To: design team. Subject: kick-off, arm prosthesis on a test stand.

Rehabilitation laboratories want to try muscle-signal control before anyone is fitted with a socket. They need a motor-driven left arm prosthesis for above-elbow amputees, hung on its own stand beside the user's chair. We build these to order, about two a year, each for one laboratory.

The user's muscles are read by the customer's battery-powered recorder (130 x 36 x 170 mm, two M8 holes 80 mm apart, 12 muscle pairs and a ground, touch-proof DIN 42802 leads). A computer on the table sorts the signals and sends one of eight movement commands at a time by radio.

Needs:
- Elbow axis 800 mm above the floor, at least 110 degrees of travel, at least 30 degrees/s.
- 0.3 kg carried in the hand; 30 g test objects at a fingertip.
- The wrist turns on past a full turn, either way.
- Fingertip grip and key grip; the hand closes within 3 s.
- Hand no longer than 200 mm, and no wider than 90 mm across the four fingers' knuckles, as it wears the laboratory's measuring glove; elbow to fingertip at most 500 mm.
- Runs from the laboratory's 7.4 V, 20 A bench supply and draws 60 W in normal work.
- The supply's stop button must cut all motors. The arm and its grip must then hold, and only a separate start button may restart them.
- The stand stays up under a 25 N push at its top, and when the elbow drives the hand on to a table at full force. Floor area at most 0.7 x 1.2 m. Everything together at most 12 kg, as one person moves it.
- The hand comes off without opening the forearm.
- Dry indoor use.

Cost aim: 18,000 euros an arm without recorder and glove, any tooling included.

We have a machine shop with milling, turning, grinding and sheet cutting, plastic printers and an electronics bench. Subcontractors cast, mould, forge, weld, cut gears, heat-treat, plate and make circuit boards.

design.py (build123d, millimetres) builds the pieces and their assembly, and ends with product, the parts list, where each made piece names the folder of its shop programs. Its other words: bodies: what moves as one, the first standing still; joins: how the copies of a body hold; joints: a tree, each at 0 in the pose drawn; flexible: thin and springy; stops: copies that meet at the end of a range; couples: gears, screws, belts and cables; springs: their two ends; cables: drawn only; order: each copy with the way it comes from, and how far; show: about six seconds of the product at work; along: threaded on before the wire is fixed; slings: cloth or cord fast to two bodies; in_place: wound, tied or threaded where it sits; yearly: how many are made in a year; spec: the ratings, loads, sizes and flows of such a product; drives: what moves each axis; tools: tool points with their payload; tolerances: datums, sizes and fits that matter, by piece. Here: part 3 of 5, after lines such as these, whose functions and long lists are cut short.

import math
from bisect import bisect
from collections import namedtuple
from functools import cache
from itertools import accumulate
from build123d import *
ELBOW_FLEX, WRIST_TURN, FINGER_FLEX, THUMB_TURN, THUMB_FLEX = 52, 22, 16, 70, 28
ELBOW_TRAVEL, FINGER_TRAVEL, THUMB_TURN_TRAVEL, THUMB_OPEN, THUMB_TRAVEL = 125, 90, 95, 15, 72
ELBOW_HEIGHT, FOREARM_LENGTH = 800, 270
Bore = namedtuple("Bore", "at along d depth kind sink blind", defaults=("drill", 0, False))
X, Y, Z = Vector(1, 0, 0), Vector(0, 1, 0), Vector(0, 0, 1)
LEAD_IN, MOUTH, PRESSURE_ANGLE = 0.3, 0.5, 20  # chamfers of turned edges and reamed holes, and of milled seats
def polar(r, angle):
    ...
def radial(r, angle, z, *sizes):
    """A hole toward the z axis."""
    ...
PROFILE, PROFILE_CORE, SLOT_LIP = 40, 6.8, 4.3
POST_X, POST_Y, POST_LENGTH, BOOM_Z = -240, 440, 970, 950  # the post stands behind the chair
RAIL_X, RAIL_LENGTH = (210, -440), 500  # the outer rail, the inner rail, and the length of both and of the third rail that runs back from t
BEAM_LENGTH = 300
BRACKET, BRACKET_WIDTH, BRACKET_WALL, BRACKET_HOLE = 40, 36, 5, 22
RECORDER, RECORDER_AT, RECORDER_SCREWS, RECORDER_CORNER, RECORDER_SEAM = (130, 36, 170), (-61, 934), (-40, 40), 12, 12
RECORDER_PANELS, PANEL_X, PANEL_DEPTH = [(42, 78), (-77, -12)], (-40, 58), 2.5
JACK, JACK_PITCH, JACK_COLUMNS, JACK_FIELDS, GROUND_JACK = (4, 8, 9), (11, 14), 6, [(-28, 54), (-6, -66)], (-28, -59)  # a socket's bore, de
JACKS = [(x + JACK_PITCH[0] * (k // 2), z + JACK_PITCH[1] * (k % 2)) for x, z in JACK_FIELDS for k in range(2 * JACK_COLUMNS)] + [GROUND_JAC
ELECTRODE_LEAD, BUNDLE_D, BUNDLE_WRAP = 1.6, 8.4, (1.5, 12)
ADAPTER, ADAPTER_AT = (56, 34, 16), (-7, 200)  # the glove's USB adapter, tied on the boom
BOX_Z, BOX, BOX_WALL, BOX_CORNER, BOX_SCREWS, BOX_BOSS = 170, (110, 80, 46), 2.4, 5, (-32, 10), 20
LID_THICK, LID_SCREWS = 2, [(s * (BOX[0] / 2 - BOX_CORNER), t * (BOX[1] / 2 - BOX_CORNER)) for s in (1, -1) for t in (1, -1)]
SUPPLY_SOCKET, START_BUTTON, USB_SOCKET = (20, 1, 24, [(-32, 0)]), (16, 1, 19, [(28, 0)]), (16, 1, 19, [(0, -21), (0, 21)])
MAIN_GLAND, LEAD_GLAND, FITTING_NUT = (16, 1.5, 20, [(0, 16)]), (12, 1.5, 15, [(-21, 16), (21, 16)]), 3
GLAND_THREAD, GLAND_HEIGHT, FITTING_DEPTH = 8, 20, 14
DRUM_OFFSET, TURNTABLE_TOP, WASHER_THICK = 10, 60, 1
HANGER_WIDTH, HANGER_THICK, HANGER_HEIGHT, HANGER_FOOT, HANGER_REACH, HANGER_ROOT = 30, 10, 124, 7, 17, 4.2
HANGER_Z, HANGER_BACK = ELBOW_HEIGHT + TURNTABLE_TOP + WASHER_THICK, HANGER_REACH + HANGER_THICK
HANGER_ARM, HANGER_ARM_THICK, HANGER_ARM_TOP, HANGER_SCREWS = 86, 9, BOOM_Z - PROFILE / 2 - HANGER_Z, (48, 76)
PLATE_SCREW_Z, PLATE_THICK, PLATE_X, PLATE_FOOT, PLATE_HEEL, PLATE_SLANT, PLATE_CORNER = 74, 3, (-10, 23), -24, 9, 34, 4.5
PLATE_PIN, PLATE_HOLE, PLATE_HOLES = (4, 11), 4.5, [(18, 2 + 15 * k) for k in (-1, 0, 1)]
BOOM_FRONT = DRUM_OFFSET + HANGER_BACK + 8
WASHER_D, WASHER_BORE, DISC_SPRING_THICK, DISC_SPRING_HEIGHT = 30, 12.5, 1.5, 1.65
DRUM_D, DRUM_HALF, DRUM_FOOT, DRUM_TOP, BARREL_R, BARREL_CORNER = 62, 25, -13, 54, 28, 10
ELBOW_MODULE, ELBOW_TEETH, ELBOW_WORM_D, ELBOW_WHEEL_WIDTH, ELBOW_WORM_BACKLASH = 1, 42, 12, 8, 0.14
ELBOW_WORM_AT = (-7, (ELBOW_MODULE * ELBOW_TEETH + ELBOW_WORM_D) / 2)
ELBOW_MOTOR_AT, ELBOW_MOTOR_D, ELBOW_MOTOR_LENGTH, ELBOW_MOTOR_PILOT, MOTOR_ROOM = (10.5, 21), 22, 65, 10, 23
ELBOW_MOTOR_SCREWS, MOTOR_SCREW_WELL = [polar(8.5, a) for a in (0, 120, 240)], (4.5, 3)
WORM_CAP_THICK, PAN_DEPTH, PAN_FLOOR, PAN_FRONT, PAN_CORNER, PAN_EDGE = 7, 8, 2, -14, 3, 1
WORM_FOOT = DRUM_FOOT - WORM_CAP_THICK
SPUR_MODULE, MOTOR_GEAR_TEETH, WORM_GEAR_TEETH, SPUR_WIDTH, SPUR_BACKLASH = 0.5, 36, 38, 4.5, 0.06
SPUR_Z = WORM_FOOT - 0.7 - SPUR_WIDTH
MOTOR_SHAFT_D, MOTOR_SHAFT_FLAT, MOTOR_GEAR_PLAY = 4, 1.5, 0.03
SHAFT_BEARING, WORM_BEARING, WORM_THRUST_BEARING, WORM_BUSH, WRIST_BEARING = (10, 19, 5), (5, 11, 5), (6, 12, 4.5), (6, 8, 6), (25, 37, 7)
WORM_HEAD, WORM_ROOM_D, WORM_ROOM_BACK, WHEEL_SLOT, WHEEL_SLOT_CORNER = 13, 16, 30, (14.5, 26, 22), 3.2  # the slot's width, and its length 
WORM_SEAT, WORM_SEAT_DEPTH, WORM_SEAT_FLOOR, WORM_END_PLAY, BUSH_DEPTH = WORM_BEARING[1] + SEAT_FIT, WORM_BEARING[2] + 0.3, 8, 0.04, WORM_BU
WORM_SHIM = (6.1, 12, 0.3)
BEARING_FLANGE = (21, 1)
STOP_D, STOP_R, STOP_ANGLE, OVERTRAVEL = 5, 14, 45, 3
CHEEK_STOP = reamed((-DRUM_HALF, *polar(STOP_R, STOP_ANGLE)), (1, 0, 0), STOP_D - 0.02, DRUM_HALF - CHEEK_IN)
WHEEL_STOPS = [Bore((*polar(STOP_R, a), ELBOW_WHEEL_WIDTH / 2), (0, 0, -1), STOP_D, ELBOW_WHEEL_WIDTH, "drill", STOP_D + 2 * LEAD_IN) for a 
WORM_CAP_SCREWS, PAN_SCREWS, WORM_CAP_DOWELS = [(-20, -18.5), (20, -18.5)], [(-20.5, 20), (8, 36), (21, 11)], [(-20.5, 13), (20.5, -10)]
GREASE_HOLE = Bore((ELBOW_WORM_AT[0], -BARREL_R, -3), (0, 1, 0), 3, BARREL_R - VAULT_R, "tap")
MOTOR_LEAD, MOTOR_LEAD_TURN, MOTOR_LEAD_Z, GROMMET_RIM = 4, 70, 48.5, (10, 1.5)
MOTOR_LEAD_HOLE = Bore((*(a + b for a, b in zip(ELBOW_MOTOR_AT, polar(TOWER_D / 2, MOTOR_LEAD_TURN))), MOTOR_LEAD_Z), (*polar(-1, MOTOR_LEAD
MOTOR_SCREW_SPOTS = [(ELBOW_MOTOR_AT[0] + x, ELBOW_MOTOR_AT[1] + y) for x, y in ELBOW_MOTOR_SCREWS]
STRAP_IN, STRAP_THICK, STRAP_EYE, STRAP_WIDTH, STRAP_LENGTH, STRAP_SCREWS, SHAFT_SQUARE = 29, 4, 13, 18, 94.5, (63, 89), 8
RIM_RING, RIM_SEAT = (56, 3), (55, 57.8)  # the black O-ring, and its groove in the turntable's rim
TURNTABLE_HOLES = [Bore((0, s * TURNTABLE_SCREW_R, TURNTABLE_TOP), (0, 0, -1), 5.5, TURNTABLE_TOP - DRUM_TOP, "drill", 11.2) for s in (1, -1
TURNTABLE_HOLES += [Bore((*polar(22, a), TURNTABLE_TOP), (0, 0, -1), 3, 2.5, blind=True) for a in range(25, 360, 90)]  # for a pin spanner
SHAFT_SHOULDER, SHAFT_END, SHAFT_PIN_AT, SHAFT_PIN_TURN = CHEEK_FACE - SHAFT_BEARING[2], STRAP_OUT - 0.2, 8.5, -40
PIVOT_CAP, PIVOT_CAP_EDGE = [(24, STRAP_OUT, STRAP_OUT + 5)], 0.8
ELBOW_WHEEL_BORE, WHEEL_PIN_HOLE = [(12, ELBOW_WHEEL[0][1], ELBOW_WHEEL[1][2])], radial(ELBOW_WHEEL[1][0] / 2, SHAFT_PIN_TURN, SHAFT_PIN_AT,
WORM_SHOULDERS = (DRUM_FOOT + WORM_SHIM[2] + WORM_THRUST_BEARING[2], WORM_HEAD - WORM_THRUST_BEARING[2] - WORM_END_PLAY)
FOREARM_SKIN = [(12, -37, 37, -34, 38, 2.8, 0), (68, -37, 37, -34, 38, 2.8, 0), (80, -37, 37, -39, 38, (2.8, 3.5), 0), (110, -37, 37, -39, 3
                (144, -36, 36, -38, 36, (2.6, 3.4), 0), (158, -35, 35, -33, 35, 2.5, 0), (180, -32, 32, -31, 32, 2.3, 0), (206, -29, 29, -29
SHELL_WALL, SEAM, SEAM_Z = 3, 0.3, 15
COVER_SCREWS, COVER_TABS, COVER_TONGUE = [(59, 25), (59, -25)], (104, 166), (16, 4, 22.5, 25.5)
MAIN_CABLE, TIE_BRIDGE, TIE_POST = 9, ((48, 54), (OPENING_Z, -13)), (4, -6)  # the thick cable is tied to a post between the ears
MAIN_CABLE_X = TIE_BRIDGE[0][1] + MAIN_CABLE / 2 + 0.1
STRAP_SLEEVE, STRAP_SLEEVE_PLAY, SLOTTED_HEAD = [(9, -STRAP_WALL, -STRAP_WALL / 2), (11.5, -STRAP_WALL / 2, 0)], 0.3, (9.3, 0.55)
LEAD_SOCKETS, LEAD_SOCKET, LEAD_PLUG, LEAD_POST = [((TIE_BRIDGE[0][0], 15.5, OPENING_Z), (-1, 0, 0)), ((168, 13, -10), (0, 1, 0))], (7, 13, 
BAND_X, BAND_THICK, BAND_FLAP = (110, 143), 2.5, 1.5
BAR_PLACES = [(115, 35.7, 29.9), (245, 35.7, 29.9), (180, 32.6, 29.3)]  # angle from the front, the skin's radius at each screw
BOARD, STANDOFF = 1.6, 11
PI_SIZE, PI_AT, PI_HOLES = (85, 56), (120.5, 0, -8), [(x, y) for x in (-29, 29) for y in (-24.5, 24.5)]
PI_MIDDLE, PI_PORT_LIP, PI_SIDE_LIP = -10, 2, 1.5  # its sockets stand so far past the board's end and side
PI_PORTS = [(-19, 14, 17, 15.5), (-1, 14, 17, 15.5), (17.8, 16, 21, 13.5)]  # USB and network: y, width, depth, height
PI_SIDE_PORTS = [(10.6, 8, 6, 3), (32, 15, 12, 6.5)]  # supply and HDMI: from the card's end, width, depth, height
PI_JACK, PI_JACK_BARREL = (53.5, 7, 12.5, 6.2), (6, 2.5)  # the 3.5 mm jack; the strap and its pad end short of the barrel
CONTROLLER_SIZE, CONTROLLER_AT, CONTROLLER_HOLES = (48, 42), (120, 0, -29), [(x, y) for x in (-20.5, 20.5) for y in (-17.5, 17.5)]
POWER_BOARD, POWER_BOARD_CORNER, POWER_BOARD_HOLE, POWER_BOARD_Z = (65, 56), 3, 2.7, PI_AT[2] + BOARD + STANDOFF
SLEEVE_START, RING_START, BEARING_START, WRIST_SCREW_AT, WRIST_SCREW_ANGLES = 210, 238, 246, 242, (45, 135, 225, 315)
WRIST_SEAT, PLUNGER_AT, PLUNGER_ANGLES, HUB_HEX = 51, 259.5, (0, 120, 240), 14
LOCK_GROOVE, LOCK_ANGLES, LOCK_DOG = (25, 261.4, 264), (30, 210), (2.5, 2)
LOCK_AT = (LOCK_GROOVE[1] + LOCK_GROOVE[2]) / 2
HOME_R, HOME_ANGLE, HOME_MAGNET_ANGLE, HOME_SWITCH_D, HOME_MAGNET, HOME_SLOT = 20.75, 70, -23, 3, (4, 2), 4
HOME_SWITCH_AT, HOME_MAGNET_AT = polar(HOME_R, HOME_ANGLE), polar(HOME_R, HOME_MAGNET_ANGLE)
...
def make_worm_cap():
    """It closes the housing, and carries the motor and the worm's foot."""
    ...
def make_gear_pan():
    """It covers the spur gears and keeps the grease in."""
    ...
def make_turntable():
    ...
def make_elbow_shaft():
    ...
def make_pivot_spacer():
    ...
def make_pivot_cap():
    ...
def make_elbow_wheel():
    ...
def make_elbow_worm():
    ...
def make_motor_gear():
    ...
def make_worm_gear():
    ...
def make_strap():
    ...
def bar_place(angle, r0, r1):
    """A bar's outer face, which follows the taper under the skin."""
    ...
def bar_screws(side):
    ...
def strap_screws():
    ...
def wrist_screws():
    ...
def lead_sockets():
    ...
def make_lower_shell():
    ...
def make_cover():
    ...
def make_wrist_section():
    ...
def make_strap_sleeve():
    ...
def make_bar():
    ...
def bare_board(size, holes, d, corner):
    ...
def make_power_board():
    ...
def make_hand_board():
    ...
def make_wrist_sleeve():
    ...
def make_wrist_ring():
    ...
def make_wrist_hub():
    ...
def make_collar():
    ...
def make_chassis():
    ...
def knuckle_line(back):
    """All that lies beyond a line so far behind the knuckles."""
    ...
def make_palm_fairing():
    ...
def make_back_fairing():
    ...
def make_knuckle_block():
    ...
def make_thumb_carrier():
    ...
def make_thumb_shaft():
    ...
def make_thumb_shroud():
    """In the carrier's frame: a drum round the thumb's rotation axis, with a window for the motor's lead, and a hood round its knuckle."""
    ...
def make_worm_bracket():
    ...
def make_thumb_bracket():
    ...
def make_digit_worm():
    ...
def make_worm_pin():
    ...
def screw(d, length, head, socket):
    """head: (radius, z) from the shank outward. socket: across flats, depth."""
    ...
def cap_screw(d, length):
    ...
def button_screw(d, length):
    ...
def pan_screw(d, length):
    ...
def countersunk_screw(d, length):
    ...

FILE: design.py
def make_strap_screw():
    """ISO 2009, M5 x 8."""
    r, rim = SLOTTED_HEAD[0] / 2, SLOTTED_HEAD[1]
    with BuildPart() as piece:
        revolve(prism([(0, -8), (2, -8), (2.5, -7.5), (2.5, 2.5 - r - rim), (r, -rim), (r, 0), (0, 0)], Plane.XZ), Axis.Z)
        slab((-r, r), (-0.6, 0.6), (-1.2, 0), Mode.SUBTRACT)
    return piece.part


def make_lock_screw():
    """ISO 4028, M4 x 12; origin on the dog's tip."""
    with BuildPart() as piece:
        revolve(turned([(LOCK_DOG[0], 0, LOCK_DOG[1]), (4, LOCK_DOG[1], 12)]), Axis.Z)
        with BuildSketch(Plane.XY.offset(12)):
            RegularPolygon(1, 6, major_radius=False)
        extrude(amount=-2.5, mode=Mode.SUBTRACT)
    return piece.part


def make_gear_screw():
    """ISO 4026; origin on its top face."""
    d, length = GEAR_SCREW
    return screw(d, length, [(d / 2, 0)], (0.7, 0.8))


def dowel(d, length):
    return revolved([(d, 0, length)], lead=d / 10)


def ring(bore, outside, height, start=0):
    with BuildPart() as piece:
        rod((0, 0, start), Z, outside, height)
        rod((0, 0, start), Z, bore, height, Mode.SUBTRACT)
    return piece.part


def raceway(d, outside, width, gap=0):
    """The face between a bearing's two parts, (radius, z); the balls stand as a ridge of the outer one."""
    r = (d + 0.32 * (outside - d)) / 2 + gap
    return [(r, 0.35 * width), (r - 0.3, 0.5 * width), (r, 0.65 * width)]


def inner_ring(d, outside, width):
    race = raceway(d, outside, width)
    with BuildPart() as piece:
        revolve(prism([(d / 2, 0), (race[0][0], 0), *race, (race[0][0], width), (d / 2, width)], Plane.XZ), Axis.Z)
    return piece.part


def outer_ring(d, outside, width, flange=None):
    race, land = raceway(d, outside, width, 0.05), (outside - 0.25 * (outside - d)) / 2
    with BuildPart() as piece:
        revolve(prism([(race[0][0], 0.3), (land, 0.3), (land, 0), (outside / 2, 0), (outside / 2, width), (land, width), (land, width - 0.3), (race[0][0], width - 0.3), *race[::-1]], Plane.XZ), Axis.Z)
        if flange:
            add(ring(2 * land, *flange, width - flange[1]))
    return piece.part


def thrust_inner(d, outside, height):
    """Shaft washer and ball cage; z runs away from the shaft's shoulder."""
    with BuildPart() as piece:
        add(ring(d, outside - 0.2, 0.3 * height))
        add(ring(d + 1, outside - 1, 0.4 * height - 0.02, 0.3 * height))
    return piece.part


def thrust_outer(d, outside, height):
    return ring(d + 0.2, outside, 0.3 * height, 0.7 * height)


def make_rim_ring():
    with BuildPart() as piece:
        Torus(sum(RIM_RING) / 2, RIM_RING[1] / 2)
    return piece.part


def nut(d, flats, height, collar=0):
    with BuildPart() as piece:
        with BuildSketch():
            RegularPolygon(flats / 2, 6, major_radius=False)
        extrude(amount=height)
        if collar:
            rod((0, 0, height), Z, flats - 1.1, collar)
        rod((0, 0, 0), Z, d, height + collar, Mode.SUBTRACT)
    return piece.part


def make_angle_bracket():
    with BuildPart() as piece:
        extrude(prism([(0, 0), (BRACKET, 0), (BRACKET, BRACKET_WALL), (BRACKET_WALL, BRACKET), (0, BRACKET)], Plane.XZ), BRACKET_WIDTH / 2, both=True)
        slab((BRACKET_WALL, BRACKET), (3 - BRACKET_WIDTH / 2, BRACKET_WIDTH / 2 - 3), (BRACKET_WALL, BRACKET), Mode.SUBTRACT)
        drill([Bore((BRACKET_HOLE, 0, 0), Z, 8.4, BRACKET_WALL), Bore((0, 0, BRACKET_HOLE), X, 8.4, BRACKET_WALL)])
    return piece.part


def make_slot_nut():
    """Origin on the profile's face."""
    half = [(3.95, -2), (3.95, -SLOT_LIP), (7, -SLOT_LIP), (7, -8), (5, -10)]
    with BuildPart() as piece:
        extrude(prism(half + [(-y, z) for y, z in half[::-1]], Plane.YZ), 10, both=True)
        rod((0, 0, 0), -Z, 8, 12, Mode.SUBTRACT)
    return piece.part


def make_end_cap():
    with BuildPart() as piece:
        with BuildSketch():
            RectangleRounded(PROFILE, PROFILE, 2)
        extrude(amount=3)
        rod((0, 0, 0), -Z, PROFILE_CORE + 0.08, 10)
    return piece.part


def make_recorder():
    width, _, height = RECORDER
    with BuildPart() as piece:
        Box(*RECORDER, align=(Align.CENTER, Align.MIN, Align.CENTER))
        fillet(piece.edges().filter_by(Axis.Y), RECORDER_CORNER)
        fillet(piece.faces().filter_by(Plane.XZ).edges(), 3)
        with BuildSketch(Plane.XZ.offset(-RECORDER_SEAM)):
            Rectangle(2 * width, 2 * height)
            RectangleRounded(width - 2, height - 2, RECORDER_CORNER - 1, mode=Mode.SUBTRACT)
        extrude(amount=1, mode=Mode.SUBTRACT)
        with BuildSketch(Plane.XZ):
            for low, high in RECORDER_PANELS:
                with Locations((PANEL_X[0], low)):
                    RectangleRounded(PANEL_X[1] - PANEL_X[0], high - low, 5, align=Align.MIN)
            with Locations(*JACKS):
                Circle(JACK[2] / 2, mode=Mode.SUBTRACT)
        extrude(amount=-PANEL_DEPTH, mode=Mode.SUBTRACT)
        drill([Bore((x, 0, z), Y, *JACK[:2]) for x, z in JACKS])
        for x in RECORDER_SCREWS:
            drill([Bore((x, 0, BOOM_Z - RECORDER_AT[1]), Y, 8.4, 40), Bore((x, BRACKET_WALL, BOOM_Z - RECORDER_AT[1]), Y, 17, 40)])
    return piece.part


def make_electrode_plug():
    """DIN 42802: nose, grip and tapered boot. Origin on the socket's mouth."""
    nose, depth = JACK[0] / 2 + 0.02, JACK[1] - 0.5
    with BuildPart() as piece:
        revolve(prism([(0, -depth), (nose - LEAD_IN, -depth), (nose, LEAD_IN - depth), (nose, 0), (3.8, 0), (3.8, 4), (3.2, 8), (3.8, 12), (3.8, 16), (2.8, 17), (1.5, 30), (0, 30)], Plane.XZ), Axis.Z)
    return piece.part


def make_glove_adapter():
    length, _, height = ADAPTER
    with BuildPart() as piece:
        Box(*ADAPTER, align=(Align.CENTER, Align.CENTER, Align.MIN))
        fillet(piece.edges(), 3)
        rod((length / 2, 0, height / 2), X, 7, 10)
        slab((-length / 2, 9 - length / 2), (-6, 6), (height / 2 - 2.25, height / 2 + 2.25), Mode.SUBTRACT)
    return piece.part


def make_usb_plug():
    """Type A; origin on the socket's mouth."""
    with BuildPart() as piece:
        Box(20, 16, 8, align=(Align.MAX, Align.CENTER, Align.CENTER))
        fillet(piece.edges().filter_by(Axis.X), 2.5)
        rod((-20, 0, 0), -X, 6, 9)
        slab((0, 8.5), (-6.02, 6.02), (-2.27, 2.27))
    return piece.part


def make_adapter_tie():
    """Drawn tight round boom and adapter; origin on the boom's top."""
    left, right = (ADAPTER_AT[0] + s * ADAPTER[0] / 2 for s in (-1, 1))
    with BuildPart() as piece:
        with BuildSketch(Plane.XZ):
            bundle = Polygon((-PROFILE / 2, -PROFILE), (PROFILE / 2, -PROFILE), (right, 0), (right, ADAPTER[2]), (left, ADAPTER[2]), (left, 0), align=None)
            offset(amount=1)
            add(bundle, mode=Mode.SUBTRACT)
            with Locations((0, ADAPTER[2] + 2.5)):
                Rectangle(6, 4)
        extrude(amount=3.6)
    return piece.part


def panel_fitting(fitting, face, room=None):
    """It goes through the lid up to its bezel. face: what stands on that; room: the section of the plug that it takes."""
    d = fitting[0]
    with BuildPart() as piece:
        revolve(turned([(d - 4, -FITTING_DEPTH, -10), (d, -10, 0), (d + 4, 0, 2), (face[0], 2, face[1])]), Axis.Z)
        if room:
            extrude(Plane.XY.offset(face[1]) * room, 9, dir=-Z, mode=Mode.SUBTRACT)
    return piece.part


def gland(fitting, lead):
    """Origin on the wall; its cap nut is screwed down on the lead."""
    d, _, flats, _ = fitting
    with BuildPart() as piece:
        revolve(turned([(d, -GLAND_THREAD, 0), (flats - 2, 0, GLAND_HEIGHT)], lead=0.8), Axis.Z)
        for start, height in ((0, 4), (8, 8)):
            with BuildSketch(Plane.XY.offset(start)):
                RegularPolygon(flats / 2, 6, major_radius=False)
            extrude(amount=height)
        rod((0, 0, -GLAND_THREAD), Z, lead, GLAND_THREAD + GLAND_HEIGHT, Mode.SUBTRACT)
    return piece.part


def make_disc_spring():
    with BuildPart() as piece:
        revolve(prism([(6.1, DISC_SPRING_HEIGHT), (12.5, DISC_SPRING_THICK), (12.5, 0), (6.1, DISC_SPRING_HEIGHT - DISC_SPRING_THICK)], Plane.XZ), Axis.Z)
    return piece.part


def make_elbow_gearmotor():
    with BuildPart() as piece:
        revolve(turned([(16, -ELBOW_MOTOR_LENGTH, -60), (ELBOW_MOTOR_D, -60, -26.4), (ELBOW_MOTOR_D - 0.6, -26.4, -26), (ELBOW_MOTOR_D, -26, 0), (ELBOW_MOTOR_PILOT - 0.03, 0, 2)]), Axis.Z)
        drill([Bore((0, 0, 2), -Z, MOTOR_SHAFT_D + 0.04, 12)] + [Bore((*p, 0), -Z, 2, 5.5) for p in ELBOW_MOTOR_SCREWS])
    return piece.part


def make_elbow_motor_shaft():
    start = DRUM_FOOT - SPUR_Z - SPUR_WIDTH
    with BuildPart() as piece:
        revolve(turned([(MOTOR_SHAFT_D, -9.95, start + SPUR_WIDTH)]), Axis.Z)
        slab((MOTOR_SHAFT_FLAT, 5), (-5, 5), (start, start + SPUR_WIDTH), Mode.SUBTRACT)
    return piece.part


def make_digit_gearmotor():
    with BuildPart() as piece:
        revolve(turned([(DIGIT_MOTOR_D, -DIGIT_MOTOR_LENGTH, -17.4), (DIGIT_MOTOR_D - 0.4, -17.4, -17), (DIGIT_MOTOR_D, -17, 0), (6, 0, 2.3)], lead=0.2), Axis.Z)
        rod((0, 0, 2.3), -Z, MITRE_BORE[0], 8, Mode.SUBTRACT)
        for side in (1, -1):
            slab((-0.7, 0.7), (side * 2.3, side * 2.7), (-DIGIT_MOTOR_LENGTH - MOTOR_TAG, -DIGIT_MOTOR_LENGTH))
    return piece.part


def make_digit_motor_shaft():
    with BuildPart() as piece:
        revolve(turned(DIGIT_MOTOR_SHAFT, lead=0.2), Axis.Z)
        slab((MITRE_BORE[1] - SLIP / 2, 3), (-3, 3), (DIGIT_MOTOR_FACE - DIGIT_WORM_X - MITRE_BACK, DIGIT_MOTOR_SHAFT[1][2]), Mode.SUBTRACT)
    return piece.part


def make_mitre_gear():
    """Origin at the apex of the pitch cone; a tooth on +x."""
    r, c = MITRE_MODULE * MITRE_TEETH / 2, math.sqrt(0.5)
    back, toe = r / c, 1 - MITRE_FACE * c / r
    heel = lambda h: (r + h * MITRE_MODULE * c, -r + h * MITRE_MODULE * c)
    flank = [(h, math.radians(180 * c / MITRE_TEETH - half_tooth(MITRE_MODULE, MITRE_TEETH / c, 0.08, back + h * MITRE_MODULE)) * (back + h * MITRE_MODULE)) for h in (-1.25, -0.3, 0.4, 1.3)]
    gap = [Vector(heel(h)[0], w, heel(h)[1]) for h, w in flank + [(h, -w) for h, w in flank[::-1]]]
    tooth_gap = Solid.make_loft([Wire.make_polygon([p * f for p in gap]) for f in (1.05, toe - 0.1)])
    with BuildPart() as piece:
        revolve(prism([(0, -MITRE_BACK), (MITRE_HUB_D / 2, -MITRE_BACK), (MITRE_HUB_D / 2, heel(-2)[1]), heel(-2), heel(1), *((x * toe, z * toe) for x, z in (heel(1), heel(-2))), (0, heel(-2)[1] * toe)], Plane.XZ), Axis.Z)
        add([tooth_gap.moved(Rot(0, 0, 360 * (k + 0.5) / MITRE_TEETH)) for k in range(MITRE_TEETH)], mode=Mode.SUBTRACT)
        extrude(d_bore(*MITRE_BORE), MITRE_BACK, dir=-Z, mode=Mode.SUBTRACT)
        drill([GEAR_SCREW_HOLE])
    return piece.part


def make_rotator():
    """Motor and planetary gearing. Its spigot holds the wrist bearing's outer ring."""
    with BuildPart() as piece:
        revolve(prism([(0, 182), (11, 182), (11, 212), (14, 214), (18, 220), (18, 235), (22.9, 235), (22.9, RING_START), (18.47, RING_START), (18.47, BEARING_START), (17, BEARING_START), (17, 240),
                       (10.03, 240), (10.03, 231), (4, 231), (4, 224), (0, 224)], Plane.XZ), Axis.Z)
        drill([Bore((*p, 235), Z, 2.2, 3) for p in ROTATOR_SCREWS] + [Bore((*polar(HOME_R + 1.25, HOME_ANGLE), 235), Z, 6, 3)])
    return piece.part


def make_rotator_output():
    with BuildPart() as piece:
        rod((0, 0, 231.05), Z, 20, 11.5)
        with BuildSketch(Plane.XY.offset(240)):
            RegularPolygon(HUB_HEX / 2 - 0.03, 6, major_radius=False)
        extrude(amount=13)
        rod((0, 0, 230), Z, 8.6, 30, Mode.SUBTRACT)
    return piece.part


def make_coaxial_plug():
    return revolved([(8.04, 224, 255), (6, 255, 266)])


def make_coaxial_socket():
    """Its flange is shut in between collar and chassis."""
    return revolved([(COLLAR_BORE[1][0] + 0.04, 256, COLLAR_BORE[2][1]), (15, *COLLAR_BORE[2][1:])], [(6.06, 256, 266.5)], lead=0.2)


def make_grommet():
    """Origin on the mouth of its hole; it grips the lead."""
    return revolved([(MOTOR_LEAD_HOLE.d + 0.1, -2.6, 0), (GROMMET_RIM[0], 0, GROMMET_RIM[1]), (MOTOR_LEAD + 2, GROMMET_RIM[1], 6)], [(MOTOR_LEAD, -2.6, 6)])


def make_circlip():
    with BuildPart() as piece:
        rod((0, 0, 0), Z, 29, 1.2)
        slab((12, 16), (-4.5, 4.5), (0, 1.2))
        rod((0, 0, 0), Z, CLIP_GROOVE[0], 1.2, Mode.SUBTRACT)
        slab((0, 20), (-1, 1), (0, 1.2), Mode.SUBTRACT)
    return piece.part


def make_ball_plunger():
    """Origin on its nose; the sprung ball is drawn pressed back from 0.9 proud."""
    with BuildPart() as piece:
        rod((0, 0, 0), Z, 5, 12)
        with Locations((0, 0, 0.83)):
            Sphere(1.5)
        slab((-3, 3), (-0.4, 0.4), (10.5, 12), Mode.SUBTRACT)
    return piece.part


def make_cable_tie():
    """Drawn tight round the post and the thick cable."""
    with BuildPart() as piece:
        with BuildSketch(Plane.XY.offset(TIE_BRIDGE[1][1])):
            with Locations((sum(TIE_BRIDGE[0]) / 2, 0)):
                Rectangle(TIE_BRIDGE[0][1] - TIE_BRIDGE[0][0], 2 * TIE_POST[0])
            with Locations((MAIN_CABLE_X, 0)):
                Circle(MAIN_CABLE / 2 + 0.1)
            bundle = make_hull()
            offset(amount=1)
            add(bundle, mode=Mode.SUBTRACT)
            with Locations((TIE_BRIDGE[0][0] - 2.5, 0)):
                Rectangle(4, 6)
        extrude(amount=3.6)
    return piece.part


def make_lead_socket():
    """Origin at its wire end, on the face that lies against the post; a catch on the other face."""
    depth, width, height = LEAD_SOCKET
    with BuildPart() as piece:
        slab((0, depth), (-width / 2, width / 2), (0, height))
        slab((0.9, depth - 0.9), (0.9 - width / 2, width / 2 - 0.9), (LEAD_PLUG[0], height), Mode.SUBTRACT)
        extrude(prism([(depth, height - 3), (depth + 0.7, height - 3), (depth, height - 1)], Plane.XZ), 1.5, both=True)
    return piece.part


def make_lead_plug():
    """In the socket's frame; its latch hooks under the catch."""
    depth, width, height = LEAD_SOCKET
    latch = [(0, LEAD_PLUG[1] - 1.5), (0.9, LEAD_PLUG[1] - 1.5), (0.9, height - 3.1), (0.2, height - 3.1), (0.9, height - 4.8), (1.8, height - 4.8), (1.8, LEAD_PLUG[1]), (0, LEAD_PLUG[1])]
    with BuildPart() as piece:
        slab((0.95, depth - 0.95), (0.95 - width / 2, width / 2 - 0.95), LEAD_PLUG)
        slab((0, depth), (-width / 2, width / 2), (height, LEAD_PLUG[1]))
        extrude(prism([(depth + x, z) for x, z in latch], Plane.XZ), 2, both=True)
    return piece.part


def make_socket_tie():
    """Drawn tight round socket and post."""
    depth, width, _ = LEAD_SOCKET
    with BuildPart() as piece:
        with BuildSketch(Plane.XY.offset(LEAD_POST[1] - 6)):
            with Locations(((depth - LEAD_POST[0]) / 2, 0)):
                RectangleRounded(depth + LEAD_POST[0] + 2, width + 2, 1)
                Rectangle(depth + LEAD_POST[0], width, mode=Mode.SUBTRACT)
            with Locations((depth / 2, -width / 2 - 2)):
                Rectangle(4.5, 3)
        extrude(amount=2.5)
    return piece.part


def make_computer():
    """Origin in the middle of its four holes; network and USB sockets face the elbow."""
    edge, card, side = PI_MIDDLE - PI_SIZE[0] / 2 - PI_PORT_LIP, PI_MIDDLE + PI_SIZE[0] / 2, PI_SIZE[1] / 2
    with BuildPart() as piece:
        with BuildSketch():
            with Locations((PI_MIDDLE, 0)):
                RectangleRounded(*PI_SIZE, 3)
            with Locations(*PI_HOLES):
                Circle(1.35, mode=Mode.SUBTRACT)
        extrude(amount=BOARD)
        for y, width, depth, height in PI_PORTS:
            slab((edge, edge + depth), (y - width / 2, y + width / 2), (BOARD, BOARD + height))
        for (x, width, depth, height), lip in [(PI_JACK, 0), *((port, PI_SIDE_LIP) for port in PI_SIDE_PORTS)]:
            slab((card - x - width / 2, card - x + width / 2), (side + lip - depth, side + lip), (BOARD, BOARD + height))
        rod((card - PI_JACK[0], side, BOARD + PI_JACK[3] / 2), Y, *PI_JACK_BARREL)
        slab((-25.4, 25.4), (-27, -22), (BOARD, BOARD + 2.4))
        slab((-2, 12), (-10, 4), (BOARD, BOARD + 1.2))
    return piece.part


def make_motor_controller():
    with BuildPart() as piece:
        add(bare_board(CONTROLLER_SIZE, CONTROLLER_HOLES, 2.6, 2))
        slab((15, 23), (-13, 13), (BOARD, BOARD + 10))
        slab((-22, -17), (-12, 12), (BOARD, BOARD + 8.5))
        for y in (-5, 5):
            rod((8, y, BOARD), Z, 8, 11)
        slab((-10, 0), (-5, 5), (BOARD, BOARD + 1.4))
    return piece.part


def make_standoff():
    with BuildPart() as piece:
        with BuildSketch():
            RegularPolygon(2.3, 6, major_radius=False)
        extrude(amount=STANDOFF)
        rod((0, 0, 0), -Z, 2.5, 5.5)
        rod((0, 0, STANDOFF), -Z, 2.5, 7, Mode.SUBTRACT)
    return piece.part


def sleeve(rows, inner, thick, x=None, end=None):
    """A cloth layer round a lofted skin, between two places along it."""
    with BuildPart() as piece:
        add(body(rows, -inner - thick, end))
        add(body(rows, -inner, end), mode=Mode.SUBTRACT)
        if x:
            slab(x, (-60, 60), (-60, 60), Mode.INTERSECT)
    return piece.part


def make_band():
    """Its end laps over from the front to the outer side."""
    with BuildPart() as piece:
        add(sleeve(FOREARM_SKIN, 0.02, BAND_THICK + BAND_FLAP, BAND_X))
        with BuildPart(mode=Mode.SUBTRACT):
            add(sleeve(FOREARM_SKIN, 0.02 + BAND_THICK, 2 * BAND_FLAP))
            slab(BAND_X, (-5, 60), (0, 60), Mode.SUBTRACT)
    return piece.part


def thumb_panel():
    """What lies inside the seam round the ball of the thumb."""
    with BuildSketch(Plane((0, *THUMB_AXIS), x_dir=X, z_dir=Z.rotate(Axis.X, THUMB_TURN_TRAVEL / 2)).offset(-14)) as seam:
        with Locations(THUMB_SEAM_AT):
            RectangleRounded(*THUMB_SEAM)
    return Solid.extrude(seam.sketch.face(), seam.sketch.face().normal_at() * 50)


def make_glove():
    with BuildPart() as tongue:
        revolve(prism([(z - FOREARM_LENGTH, r) for r, z in CUFF_NECK + GLOVE_TONGUE]), Axis.X)
        with BuildSketch(Plane.XY.rotated((GLOVE_TONGUE_TURN, 0, 0))):
            Circle(GLOVE_TONGUE_R)
        extrude(amount=40, mode=Mode.INTERSECT)
    with BuildPart() as piece:
        add(sleeve(PALM_SKIN, GLOVE_GAP, GLOVE_THICK))
        add(thumb_panel(), mode=Mode.SUBTRACT)
        extrude(knuckle_line(-2.5), 50, both=True, mode=Mode.SUBTRACT)
        add(tongue.part)
    return piece.part


def cloth_body(sections, thick):
    return Solid.make_loft([section(x, y0 - by, y1 + by, z0 - by, z1 + by, (n, n), mid).moved(place) for place, (x, y0, y1, z0, z1, n, mid), room in sections for by in [room + thick]])


def cloth(*sections):
    """A tube of cloth through sections: each a place, the row of what it covers, and the room between them."""
    with BuildPart() as piece:
        add(cloth_body(sections, GLOVE_THICK))
        add(cloth_body(sections, 0), mode=Mode.SUBTRACT)
    return piece.part

@cache
def thumb_ball(thick=0):
    stall = (thumb_knuckle(THUMB_FLEX), (BALL_END, *HOUSING_SKIN[2][1:]), GLOVE_GAP + GLOVE_THICK)
    return cloth_body([*((thumb_knuckle(lean), row, 0) for lean, row in BALL_SKIN), stall], thick)


def thumb_knuckle(lean):
    """Its place in the hand's frame, leaning so far toward the fingers."""
    return Pos(0, *THUMB_AXIS) * Rot(THUMB_TURN, 0, 0) * Pos(THUMB_X, 0, THUMB_OFFSET) * Rot(0, lean - 90, 0)


def make_glove_thumb_root():
    """The ball, sewn into the palm all round and on to the stall."""
    with BuildPart() as piece:
        add(sleeve(PALM_SKIN, GLOVE_GAP, GLOVE_THICK))
        add(thumb_panel(), mode=Mode.INTERSECT)
        with BuildPart():
            add(thumb_ball(GLOVE_THICK))
            add(palm_body(-GLOVE_GAP - GLOVE_THICK / 2), mode=Mode.SUBTRACT)
        add(thumb_ball(), mode=Mode.SUBTRACT)
    return piece.part


def glove_joint(tip_row, bend):
    """From the stall over the middle joint to the tip."""
    joint = Pos(MIDDLE_JOINT[0], 0, MIDDLE_JOINT[1])
    return cloth((Pos(), (STALL_X[1], *HOUSING_SKIN[-1][1:]), GLOVE_GAP), (joint * Rot(0, bend / 2, 0), GLOVE_JOINT, 0), (joint * Rot(0, bend, 0), tip_row, GLOVE_GAP))


def glove_root(finger):
    """From the palm over a knuckle on to the stall, in the hand's frame; it is open toward its neighbours."""
    (x, z), across = KNUCKLES[finger], [k[1] for k in KNUCKLES.values()]
    fork, half = Pos(x, KNUCKLE_Y, z) * Rot(-90, 0, 0), (across[0] - across[1] - SEAM) / 2
    with BuildPart() as piece:
        add(cloth((fork, GLOVE_KNUCKLE, GLOVE_GAP), (fork * Rot(0, FINGER_FLEX, 0), HOUSING_SKIN[2], GLOVE_GAP + GLOVE_THICK)))
        slab((0, 150), (-50, 50), (z - half if z > min(across) else -50, z + half if z < max(across) else 50), Mode.INTERSECT)
        extrude(knuckle_line(-GLOVE_KNUCKLE[0]), 50, both=True, mode=Mode.INTERSECT)
    return piece.part


def make_glove_web():
    """The fold of cloth between thumb and index finger, in the hand's frame."""
    with BuildPart() as piece:
        add(sleeve(WEB_SKIN, 0, GLOVE_THICK).moved(Pos(0, *THUMB_AXIS) * Rot(THUMB_TURN, 0, 0)))
        add(palm_body(-GLOVE_GAP - GLOVE_THICK), mode=Mode.SUBTRACT)
        add(thumb_ball(GLOVE_THICK), mode=Mode.SUBTRACT)
        add(body(HOUSING_SKIN, -GLOVE_GAP - GLOVE_THICK).moved(thumb_knuckle(THUMB_FLEX)), mode=Mode.SUBTRACT)
    return piece.part


def make_glove_cuff():
    with BuildPart() as piece:
        revolve(prism(CUFF, Plane.XZ), Axis.Z)
        revolve(Rot(0, 0, CUFF_TAB_ANGLES[0]) * prism(CUFF_TAB, Plane.XZ), Axis.Z, CUFF_TAB_ANGLES[1])
    return piece.part


def make_cuff_box():
    x, y, _ = CUFF_BOX_AT
    with BuildPart() as piece:
        with Locations((x, y, 0)):
            Box(*CUFF_BOX, align=(Align.CENTER, Align.MIN, Align.CENTER))
        fillet(piece.edges(), 2)
        rod((x - CUFF_BOX[0], 0, 0), X, 2 * CUFF_RIBS[1][0], 2 * CUFF_BOX[0], Mode.SUBTRACT)
        rod((x, y + 11, CUFF_BOX[2] / 2), -Z, 3, 2, Mode.SUBTRACT)
        rod((x + CUFF_BOX[0] / 2, y + 11, 0), -X, 3, 2, Mode.SUBTRACT)
    return piece.part


def digit_band(rows, x):
    return sleeve(rows, GLOVE_GAP + GLOVE_THICK + 0.02, 0.5, (x, x + 1.8))


def make_electrode():
    """An oval adhesive pad, bent to the stump, with the cup of its 12.5 mm contact and a tab to the stud; z is away from the skin."""
    with BuildPart() as piece:
        for (length, width), top, tab in ((PAD, 0, True), (PAD_CUP, 1.2, False)):
            with BuildPart():
                with BuildSketch():
                    with Locations((1 - PAD_REACH, 0)):
                        Ellipse(length / 2 - 1, width / 2)
                    if tab:
                        Circle(SNAP_D / 2)
                        Rectangle(PAD_REACH, 10, align=(Align.MAX, Align.CENTER))
                extrude(amount=PAD_REACH, both=True)
                add(ring(2 * (STUMP_R - PAD_THICK), 2 * (STUMP_R + top), 2 * width, -width).moved(Pos(0, 0, -STUMP_R) * Rot(90, 0, 0)), mode=Mode.INTERSECT)
        revolve(turned([(3.2, -0.5, 1.2), (3.9, 1.2, 3)], lead=0.35), Axis.Z)
    return piece.part


def make_snap():
    with BuildPart() as piece:
        Cylinder(SNAP_D / 2, 5.5, align=(Align.CENTER, Align.CENTER, Align.MIN))
        fillet(piece.edges().sort_by(Axis.Z)[-1], 2.5)
        revolve(turned([(3.25, -0.5, 1.2), (3.95, 1.2, 3.05)], lead=0.35), Axis.Z, mode=Mode.SUBTRACT)
        add(Solid.make_cone(2.3, 1.3, 13, Plane((4, 0, 3), z_dir=X)))
    return piece.part


# Places

def frame(origin, x_dir, z_dir):
    return Location(Plane(origin, x_dir=x_dir, z_dir=z_dir))


def toward(origin, z_dir):
    return Location(Plane(origin, z_dir=z_dir))


def point(place, *p):
    return [round(v, 3) for v in (place * Pos(*p)).position]


def way(place, *v):
    return [round(k, 6) for k in (place * Pos(*v)).position - place.position]


def in_hole(bore, out=0):
    """A screw whose head lies on the mouth of this hole."""
    return toward(bore.at, -Vector(bore.along)) * Pos(0, 0, out)


HALF = PROFILE / 2
WORLD, ALONG_X = Location(), Location(Plane.YZ)
ELBOW = Pos(0, 0, ELBOW_HEIGHT)
FOREARM = ELBOW * Rot(-ELBOW_FLEX, 0, 0) * frame((0, 0, 0), -Z, -Y)
ELBOW_DRIVE = ELBOW * Pos(ELBOW_WORM_AT[0], 0, 0) * Rot(0, 0, -90)
ELBOW_WHEEL_PLACE = ELBOW_DRIVE * Rot(0, -ELBOW_FLEX, 0) * frame((0, 0, 0), -X, Y)
WORM_AXIS, MOTOR_AXIS = ELBOW * Pos(*ELBOW_WORM_AT), ELBOW * Pos(*ELBOW_MOTOR_AT, DRUM_FOOT)
SPUR_LINE = math.degrees(math.atan2(ELBOW_MOTOR_AT[1] - ELBOW_WORM_AT[1], ELBOW_MOTOR_AT[0] - ELBOW_WORM_AT[0]))
MOTOR_SHAFT = MOTOR_AXIS * Rot(0, 0, SPUR_LINE + 180 / MOTOR_GEAR_TEETH)
DOWNWARD, GROMMET = Rot(180, 0, 0), ELBOW * in_hole(MOTOR_LEAD_HOLE)
PIVOT_SIDES = [toward((0, 0, 0), X * s) for s in (1, -1)]
WRIST, TURNED = FOREARM * ALONG_X, FOREARM * Rot(WRIST_TURN, 0, 0)
HAND, COUPLING = TURNED * Pos(FOREARM_LENGTH, 0, 0), TURNED * ALONG_X
FINGERS = list(KNUCKLES)
DIGITS = FINGERS + ["thumb"]
THUMB_PIVOT = HAND * Pos(0, *THUMB_AXIS) * Rot(THUMB_TURN, 0, 0)
CARRIER = THUMB_PIVOT * Pos(THUMB_X, 0, THUMB_OFFSET) * Rot(0, -90, 0)
THUMB_DRIVE = HAND * frame((THUMB_DRIVE_X, *THUMB_AXIS), -Z, Y)
# The six like drives: four fingers, thumb, thumb rotation
DRIVE_NAMES, DRIVE_ANGLES = DIGITS + ["thumb turn"], [FINGER_FLEX] * 4 + [THUMB_FLEX, THUMB_TURN]
FORKS = [HAND * Pos(x, KNUCKLE_Y, z) * Rot(-90, 0, 0) for x, z in KNUCKLES.values()] + [CARRIER]
DRIVES = [fork * Rot(0, angle, 0) for fork, angle in zip(FORKS, DRIVE_ANGLES)] + [THUMB_DRIVE]
WHEELS = [drive * Rot(0, -angle, 0) * frame((0, 0, 0), -X, -Y) for drive, angle in zip(DRIVES, DRIVE_ANGLES)]
MIDDLES = [drive * Pos(MIDDLE_JOINT[0], 0, MIDDLE_JOINT[1]) for drive in DRIVES[:5]]
TIPS = [middle * Rot(0, FINGER_FLEX * TIP_RATIO, 0) for middle in MIDDLES[:4]] + [MIDDLES[4]]
DIGIT_MOTOR = frame((DIGIT_MOTOR_FACE, 0, DIGIT_MOTOR_Z), -Z, -X)
WORM_SHAFTS = [drive * Pos(DIGIT_WORM_X, 0, 0) * Rot(0, 0, angle * DIGIT_TEETH) for drive, angle in zip(DRIVES, DRIVE_ANGLES)]
MOTOR_SHAFTS = [drive * DIGIT_MOTOR * Rot(0, 0, FLAT_TURN + 180 / MITRE_TEETH - angle * DIGIT_TEETH) for drive, angle in zip(DRIVES, DRIVE_ANGLES)]
WORM_PINS = [shaft * Rot(0, 0, -FLAT_TURN) for shaft in WORM_SHAFTS]
MITRES = [shaft * Pos(0, 0, DIGIT_MOTOR_FACE - DIGIT_WORM_X) for shaft in MOTOR_SHAFTS] + [pin * Pos(0, 0, DIGIT_MOTOR_Z) for pin in WORM_PINS]
THRUST_PLACES = [WORM_AXIS * toward((0, 0, z), Z * s) for z, s in zip(WORM_SHOULDERS, (-1, 1))]
CUFF_BOX_PLACE, CUFF_BOX_ENDS = TURNED * Rot(CUFF_BOX_AT[2], 0, 0), [CUFF_BOX_AT[0] + s * CUFF_BOX[0] / 2 for s in (-1, 1)]
LEAD_PLACES = [FOREARM * lead_sockets()[0] * Pos(0, 0, LEAD_SOCKET[2]) * DOWNWARD, FOREARM * lead_sockets()[1]]  # the elbow's plug is reached through the opening behind
HAND_BOARD_PLACE = HAND * frame(HAND_BOARD_AT, X, Y)
PI_PLACE, CONTROLLER_PLACE, POWER_PLACE = FOREARM * Pos(*PI_AT), FOREARM * Pos(*CONTROLLER_AT), FOREARM * Pos(PI_AT[0], 0, POWER_BOARD_Z)
HANGER = Pos(0, DRUM_OFFSET, HANGER_Z)
FRONT, BACK = POST_Y - HALF, POST_Y + HALF
FOOT_RAILS = [*(frame((x, FRONT, HALF), X, -Y) for x in RAIL_X), frame((POST_X, BACK, HALF), X, Y)]
BRACKETS = [frame((RAIL_X[0] - HALF, FRONT, HALF), -X, -Y), frame((RAIL_X[1] + HALF, FRONT, HALF), X, -Y), *[frame((POST_X + s * HALF, POST_Y, PROFILE), X * s, Z) for s in (1, -1)],
            *[frame((POST_X + HALF, POST_Y, BOOM_Z + s * HALF), X, Z * s) for s in (-1, 1)], *[frame((s * HALF, FRONT, BOOM_Z), X * s, -Y) for s in (1, -1)],
            *[frame((POST_X + s * HALF, BACK, HALF), X * s, Y) for s in (1, -1)]]
SUPPLY_BOX = frame((POST_X, BACK, BOX_Z), Z, Y)
LID = SUPPLY_BOX * Pos(0, 0, BOX[2] + LID_THICK)
SOCKET_PLACES, BUTTON_PLACES, USB_PLACES = ([LID * Pos(*p) for p in fitting[-1]] for fitting in (SUPPLY_SOCKET, START_BUTTON, USB_SOCKET))
GLANDS = [SUPPLY_BOX * frame((BOX[0] / 2, *p), Z, X) for p in MAIN_GLAND[-1] + LEAD_GLAND[-1]]
UNDER_LID, UNDER_WALL = (Pos(0, 0, -wall - FITTING_NUT) for wall in (LID_THICK, BOX_WALL))
SLOT_FIXINGS = [b * Pos(BRACKET_HOLE, 0, 0) for b in BRACKETS] + [b * frame((0, 0, BRACKET_HOLE), Z, X) for b in BRACKETS]
SLOT_FIXINGS += [frame((RECORDER_AT[0] + x, BACK, BOOM_Z), X, Y) for x in RECORDER_SCREWS] + [SUPPLY_BOX * Pos(x, 0, 0) for x in BOX_SCREWS]
HANGER_FIXINGS = [HANGER * frame((0, y, HANGER_ARM_TOP), Y, -Z) for y in HANGER_SCREWS]
PLATE_PLACE = HANGER * frame((0, HANGER_REACH, PLATE_SCREW_Z), X, -Y)
RECORDER_PLACE, ADAPTER_PLACE = Pos(RECORDER_AT[0], BACK, RECORDER_AT[1]), Pos(*ADAPTER_AT, BOOM_Z + HALF)
ADAPTER_ENDS = [ADAPTER_PLACE * Pos(s * ADAPTER[0] / 2, 0, ADAPTER[2] / 2) for s in (-1, 1)]
JACK_PLACES = [RECORDER_PLACE * frame((x, 0, z), X, -Y) for x, z in JACKS]
BUNDLES = [Pos(*at) * Rot(90 - rise, turn, 0) for at, rise, turn in (((-2, 335, 996), -8, -10), ((-42, 310, 944), 0, -15))]  # where the leads of each panel are wrapped together
END_CAPS = [*[rail * Pos(0, 0, RAIL_LENGTH) for rail in FOOT_RAILS], *[frame((x + s * HALF, POST_Y, HALF), Y, X * s) for x, s in zip(RAIL_X, (1, -1))],
            Pos(POST_X, POST_Y, PROFILE + POST_LENGTH), frame((POST_X + HALF + BEAM_LENGTH, POST_Y, BOOM_Z), Y, X), frame((0, BOOM_FRONT, BOOM_Z), X, -Y)]
RED, BLACK = ([Pos(*STUMP_AT, z) * Rot(0, 0, angle) * frame((STUMP_R, 0, 0), Y, X) * Rot(0, 0, slant) for angle, z, slant in sites] for sites in (RED_SITES, BLACK_SITES))


def copies(places, piece):
    return [place * piece for place in places]


if __name__ == "__main__":
    assembly = Compound(children=[
        frame((RAIL_X[1] - HALF, POST_Y, HALF), Y, X) * make_cross_rail(),  # Cross rail-1
        *copies(FOOT_RAILS, make_foot_rail()),  # Foot rail
        Pos(POST_X, POST_Y, PROFILE) * make_post(),  # Post-1
        frame((POST_X + HALF, POST_Y, BOOM_Z), Y, X) * make_beam(),  # Beam-1
        frame((0, BOOM_FRONT, BOOM_Z), X, Y) * make_boom(),  # Boom-1
        *copies(BRACKETS, make_angle_bracket()),  # Angle bracket
        *copies(SLOT_FIXINGS + HANGER_FIXINGS, make_slot_nut()),  # Slot nut
        *copies([p * Pos(0, 0, BRACKET_WALL) for p in SLOT_FIXINGS], button_screw(8, 16)),  # Stand screw
        *copies(END_CAPS, make_end_cap()),  # End cap
        RECORDER_PLACE * make_recorder(),  # Recorder-1
        *copies(JACK_PLACES, make_electrode_plug()),  # Electrode plug
        *copies(BUNDLES, ring(BUNDLE_D, BUNDLE_D + 2 * BUNDLE_WRAP[0], BUNDLE_WRAP[1])),  # Bundle wrap
        ADAPTER_PLACE * make_glove_adapter(),  # Glove adapter-1
        ADAPTER_ENDS[0] * make_usb_plug(),  # USB plug-1
        Pos(0, ADAPTER_AT[1] + 13, BOOM_Z + HALF) * make_adapter_tie(),  # Adapter tie-1
        SUPPLY_BOX * make_supply_box(),  # Supply box-1
        LID * Pos(0, 0, -LID_THICK) * make_box_lid(),  # Box lid-1
        *copies([LID * Pos(*p) for p in LID_SCREWS], pan_screw(2.9, 9.5)),  # Lid screw
        SOCKET_PLACES[0] * panel_fitting(SUPPLY_SOCKET, (19, 10), d_bore(15, 6.5)),  # Supply socket-1
        SOCKET_PLACES[0] * UNDER_LID * nut(SUPPLY_SOCKET[0], SUPPLY_SOCKET[2], FITTING_NUT),  # Socket nut-1
        BUTTON_PLACES[0] * panel_fitting(START_BUTTON, (12, 4)),  # Start button-1
        *copies(USB_PLACES, panel_fitting(USB_SOCKET, (17, 3), Rectangle(12.5, 5.1))),  # USB socket
        *copies([p * UNDER_LID for p in BUTTON_PLACES + USB_PLACES], nut(USB_SOCKET[0], USB_SOCKET[2], FITTING_NUT)),  # Panel nut
        GLANDS[0] * gland(MAIN_GLAND, MAIN_CABLE),  # Main gland-1
        GLANDS[0] * UNDER_WALL * nut(MAIN_GLAND[0], MAIN_GLAND[2], FITTING_NUT),  # Main gland nut-1
        *copies(GLANDS[1:], gland(LEAD_GLAND, 4)),  # Lead gland
        *copies([p * UNDER_WALL for p in GLANDS[1:]], nut(LEAD_GLAND[0], LEAD_GLAND[2], FITTING_NUT)),  # Lead gland nut
        HANGER * make_hanger(),  # Hanger-1
        *copies([p * Pos(0, 0, HANGER_ARM_THICK) for p in HANGER_FIXINGS], button_screw(8, 20)),  # Hanger screw
        PLATE_PLACE * make_hanger_plate(),  # Hanger plate-1
        PLATE_PLACE * Pos(0, 0, PLATE_THICK) * button_screw(8, 12),  # Plate screw-1
        PLATE_PLACE * Pos(*PLATE_PIN, PLATE_THICK - 10) * dowel(3, 10),  # Plate pin-1
        HANGER * Pos(0, 0, -WASHER_THICK) * make_friction_washer(),  # Friction washer-1
        HANGER * Pos(0, 0, HANGER_FOOT) * make_disc_spring(),  # Disc spring-1
        HANGER * Pos(0, 0, HANGER_FOOT + DISC_SPRING_HEIGHT) * nut(12, 18, 10.8, 3.6),  # Lock nut-1
        ELBOW * Pos(0, DRUM_OFFSET, 0) * make_turntable(),  # Turntable-1
        ELBOW * Pos(0, DRUM_OFFSET, sum(RIM_SEAT) / 2) * make_rim_ring(),  # Rim ring-1
        ELBOW * make_drum(),  # Drum-1
        *copies([ELBOW * Pos(0, DRUM_OFFSET, 0) * in_hole(h) for h in TURNTABLE_HOLES[:2]], countersunk_screw(5, 16)),  # Turntable screw
        ELBOW * in_hole(GREASE_HOLE) * button_screw(3, 5),  # Grease plug-1
        GROMMET * make_grommet(),  # Grommet-1
        ELBOW * Pos(0, 0, DRUM_FOOT) * make_worm_cap(),  # Worm cap-1
        *copies([ELBOW * Pos(*p, WORM_FOOT) * DOWNWARD for p in WORM_CAP_SCREWS], cap_screw(3, 12)),  # Worm cap screw
        *copies([ELBOW * Pos(*p, WORM_FOOT - 2.5) for p in WORM_CAP_DOWELS], dowel(2.5, 14)),  # Worm cap dowel
        ELBOW * Pos(0, 0, WORM_FOOT) * make_gear_pan(),  # Gear pan-1
        *copies([ELBOW * Pos(*p, WORM_FOOT - PAN_DEPTH) * DOWNWARD for p in PAN_SCREWS], cap_screw(3, 20)),  # Pan screw
        WORM_AXIS * Rot(0, 0, ELBOW_FLEX * ELBOW_TEETH - 90) * make_elbow_worm(),  # Elbow worm-1
        *copies(THRUST_PLACES, thrust_inner(*WORM_THRUST_BEARING)),  # Thrust bearing inner
        *copies(THRUST_PLACES, thrust_outer(*WORM_THRUST_BEARING)),  # Thrust bearing outer
        WORM_AXIS * Pos(0, 0, DRUM_FOOT) * ring(*WORM_SHIM),  # Worm shim-1
        WORM_AXIS * Pos(0, 0, WORM_HEAD + BUSH_DEPTH - WORM_BUSH[2]) * ring(WORM_BUSH[0] + 0.02, WORM_BUSH[1] + 0.03, WORM_BUSH[2]),  # Worm bush-1
        WORM_AXIS * Pos(0, 0, WORM_FOOT) * inner_ring(*WORM_BEARING),  # Foot bearing inner-1
        WORM_AXIS * Pos(0, 0, WORM_FOOT) * outer_ring(*WORM_BEARING),  # Foot bearing outer-1
        WORM_AXIS * Pos(0, 0, SPUR_Z) * Rot(0, 0, SPUR_LINE) * make_worm_gear(),  # Worm gear-1
        MOTOR_SHAFT * Pos(0, 0, SPUR_Z - DRUM_FOOT) * make_motor_gear(),  # Motor gear-1
        MOTOR_AXIS * DOWNWARD * make_elbow_gearmotor(),  # Elbow gearmotor-1
        MOTOR_SHAFT * DOWNWARD * make_elbow_motor_shaft(),  # Elbow motor shaft-1
        *copies([ELBOW * Pos(*p, WORM_FOOT + MOTOR_SCREW_WELL[1]) * DOWNWARD for p in MOTOR_SCREW_SPOTS], cap_screw(2, 8)),  # Motor screw
        ELBOW_WHEEL_PLACE * make_elbow_wheel(),  # Elbow wheel-1
        ELBOW_WHEEL_PLACE * Pos(0, 0, -ELBOW_WORM_AT[0]) * make_elbow_shaft(),  # Elbow shaft-1
        ELBOW_WHEEL_PLACE * toward(WHEEL_PIN_HOLE.at, WHEEL_PIN_HOLE.along) * ring(2.4, 4.04, WHEEL_PIN_HOLE.depth),  # Wheel pin-1
        *copies([ELBOW_WHEEL_PLACE * toward(h.at, h.along) for h in WHEEL_STOPS], ring(3, STOP_D + 0.04, 12)),  # Wheel stop
        ELBOW * toward(CHEEK_STOP.at, CHEEK_STOP.along) * Pos(0, 0, 1.5) * dowel(STOP_D, 12),  # Cheek stop-1
        *copies([ELBOW * s * Pos(0, 0, SHAFT_SHOULDER) for s in PIVOT_SIDES], inner_ring(*SHAFT_BEARING)),  # Elbow bearing inner
        *copies([ELBOW * s * Pos(0, 0, SHAFT_SHOULDER) for s in PIVOT_SIDES], outer_ring(*SHAFT_BEARING, BEARING_FLANGE)),  # Elbow bearing outer
        *copies([ELBOW * s for s in PIVOT_SIDES], make_pivot_spacer()),  # Pivot spacer
        *copies([FOREARM * frame((0, s * STRAP_IN, 0), X, Y * s) for s in (1, -1)], make_strap()),  # Strap
        *copies([ELBOW * s for s in PIVOT_SIDES], make_pivot_cap()),  # Pivot cap
        *copies([ELBOW * s * Pos(0, 0, PIVOT_CAP[0][2]) for s in PIVOT_SIDES], countersunk_screw(5, 12)),  # Pivot screw
        FOREARM * make_lower_shell(),  # Lower shell-1
        FOREARM * make_cover(),  # Cover-1
        FOREARM * make_wrist_section(),  # Wrist section-1
        FOREARM * make_band(),  # Band-1
        *copies([FOREARM * p for p in strap_screws()], make_strap_sleeve()),  # Strap sleeve
        *copies([FOREARM * p * Rot(0, 0, 35) for p in strap_screws()], make_strap_screw()),  # Strap screw
        *copies([FOREARM * bar_place(*p) for p in BAR_PLACES], make_bar()),  # Bar
        *copies([FOREARM * p for p in bar_screws(-1) + bar_screws(1)], countersunk_screw(3, 8)),  # Shell screw
        *copies([FOREARM * p for p in wrist_screws()], countersunk_screw(3, 10)),  # Wrist screw
        FOREARM * make_cable_tie(),  # Cable tie-1
        *copies(LEAD_PLACES, make_lead_socket()),  # Lead socket
        *copies(LEAD_PLACES, make_lead_plug()),  # Lead plug
        *copies(LEAD_PLACES, make_socket_tie()),  # Socket tie
        *copies([FOREARM * Pos(*p, SEAM_Z) * Rot(180, 0, 0) for p in COVER_SCREWS], ring(3, 4, 4, -4)),  # Cover insert
        *copies([FOREARM * Pos(*p, SEAM_Z - 4) * Rot(180, 0, 0) for p in COVER_SCREWS], cap_screw(3, 8)),  # Cover screw
        CONTROLLER_PLACE * make_motor_controller(),  # Motor controller-1
        *copies([CONTROLLER_PLACE * Pos(*p, BOARD) for p in CONTROLLER_HOLES], pan_screw(2.2, 6.5)),  # Controller screw
        *copies([PI_PLACE * Pos(*p) for p in PI_HOLES], ring(2.5, 3.5, 4, -4)),  # Post insert
        PI_PLACE * make_computer(),  # Computer-1
        *copies([PI_PLACE * Pos(*p, BOARD) for p in PI_HOLES], make_standoff()),  # Standoff
        POWER_PLACE * make_power_board(),  # Power board-1
        *copies([POWER_PLACE * Pos(*p, BOARD) for p in PI_HOLES], pan_screw(2.5, 6)),  # Board screw
        WRIST * make_wrist_sleeve(),  # Wrist sleeve-1
        WRIST * make_wrist_ring(),  # Wrist ring-1
        WRIST * Pos(*HOME_SWITCH_AT, RING_START) * dowel(HOME_SWITCH_D, WRIST_RING[1][2] - RING_START),  # Home switch-1
        WRIST * make_rotator(),  # Rotator-1
        WRIST * make_coaxial_plug(),  # Coaxial plug-1
        *copies([WRIST * Pos(*p, RING_START - 3) * Rot(180, 0, 0) for p in ROTATOR_SCREWS], cap_screw(2, 6)),  # Rotator screw
        WRIST * Pos(0, 0, BEARING_START) * outer_ring(*WRIST_BEARING),  # Wrist bearing outer-1

        COUPLING * Pos(0, 0, BEARING_START) * inner_ring(*WRIST_BEARING),  # Wrist bearing inner-1
        COUPLING * make_rotator_output(),  # Rotator output-1
        COUPLING * make_wrist_hub(),  # Wrist hub-1
        COUPLING * Pos(0, 0, BEARING_START - 1.2) * make_circlip(),  # Circlip-1
        COUPLING * make_collar(),  # Collar-1
        COUPLING * make_coaxial_socket(),  # Coaxial socket-1
        *copies([COUPLING * in_hole(h, 0.1) for h in WRIST_HUB_HOLES], make_ball_plunger()),  # Ball plunger
        *copies([COUPLING * in_hole(radial(LOCK_GROOVE[0] / 2, a, LOCK_AT, 0, 0), 0.2) for a in LOCK_ANGLES], make_lock_screw()),  # Lock screw
        COUPLING * Pos(*HOME_MAGNET_AT, COLLAR[0][1]) * revolved([(HOME_MAGNET[0], 0, HOME_MAGNET[1])], lead=0.1),  # Home magnet-1
        *copies([COUPLING * Pos(*p, COLLAR_SCREW_SEAT) * Rot(180, 0, 0) for p in COLLAR_SCREWS], cap_screw(3, 12)),  # Collar screw
        HAND * make_chassis(),  # Chassis-1
        HAND * make_palm_fairing(),  # Palm fairing-1
        HAND * make_back_fairing(),  # Back fairing-1
        *copies([HAND * toward((x, PLATE_UNDER - 1.4, z), -Y) for x, z in FAIRING_SCREWS], pan_screw(2.9, 13)),  # Fairing screw
        *copies([HAND * in_hole(h, 3) for h in CHASSIS_HOLES[-2:]], pan_screw(2.5, 8)),  # Fairing wrist screw
        HAND_BOARD_PLACE * make_hand_board(),  # Hand board-1
        *copies([HAND_BOARD_PLACE * Pos(*p, BOARD) for p in HAND_BOARD_HOLES] + [CARRIER * in_hole(h, 2) for h in SHROUD_SCREW_HOLES], cap_screw(2, 5)),  # Hand screw
        *copies(FORKS[:4], make_knuckle_block()),  # Knuckle block
        *copies([f * in_hole(BLOCK_SCREW_HOLE, PLATE_TOP - PLATE_UNDER) for f in FORKS[:4]], countersunk_screw(3, 8)),  # Digit screw
        *copies([f * Pos(BLOCK_DOWEL, 0, BLOCK_FLOOR[0] - 3.5) for f in FORKS[:4]], dowel(2, 6)),  # Digit dowel
        CARRIER * make_thumb_carrier(),  # Thumb carrier-1
        CARRIER * make_thumb_shroud(),  # Thumb shroud-1
        THUMB_PIVOT * ALONG_X * make_thumb_shaft(),  # Thumb shaft-1
        THUMB_PIVOT * toward((THUMB_PINS_AT[0], -9, 0), Y) * ring(0.9, CROSS_PIN_D + 0.04, 18),  # Carrier pin-1
        THUMB_PIVOT * toward((THUMB_PINS_AT[1], -4, 0), Y) * ring(0.9, CROSS_PIN_D + 0.04, 8),  # Thumb wheel pin-1
        HAND * toward((THUMB_WALL[0], *THUMB_AXIS), X) * ring(5.02, 7.03, 5),  # Thumb bush-1
        HAND * in_hole(THUMB_STOP_HOLE, -THUMB_WALL[1]) * dowel(*THUMB_STOP),  # Thumb stop-1
        *copies([THUMB_DRIVE * toward((x, WEB_Y[1] + THUMB_WALL[1] - 2, z), Y) for x, z in SHELL_SCREWS], cap_screw(1.6, 6)),  # Thumb drive screw
        *copies(DRIVES[:5], make_worm_bracket()),  # Worm bracket
        THUMB_DRIVE * make_thumb_bracket(),  # Thumb bracket-1
        *copies([d * DIGIT_MOTOR for d in DRIVES], make_digit_gearmotor()),  # Digit gearmotor
        *copies(MOTOR_SHAFTS, make_digit_motor_shaft()),  # Digit motor shaft
        *copies(MITRES, make_mitre_gear()),  # Mitre gear
        *copies([m * in_hole(GEAR_SCREW_HOLE, WORM_PIN_FLATS[1][0] + GEAR_SCREW[1] - MITRE_HUB_D / 2) for m in MITRES], make_gear_screw()),  # Gear screw
        *copies(WORM_SHAFTS, make_digit_worm()),  # Digit worm
        *copies(WORM_PINS, make_worm_pin()),  # Worm pin
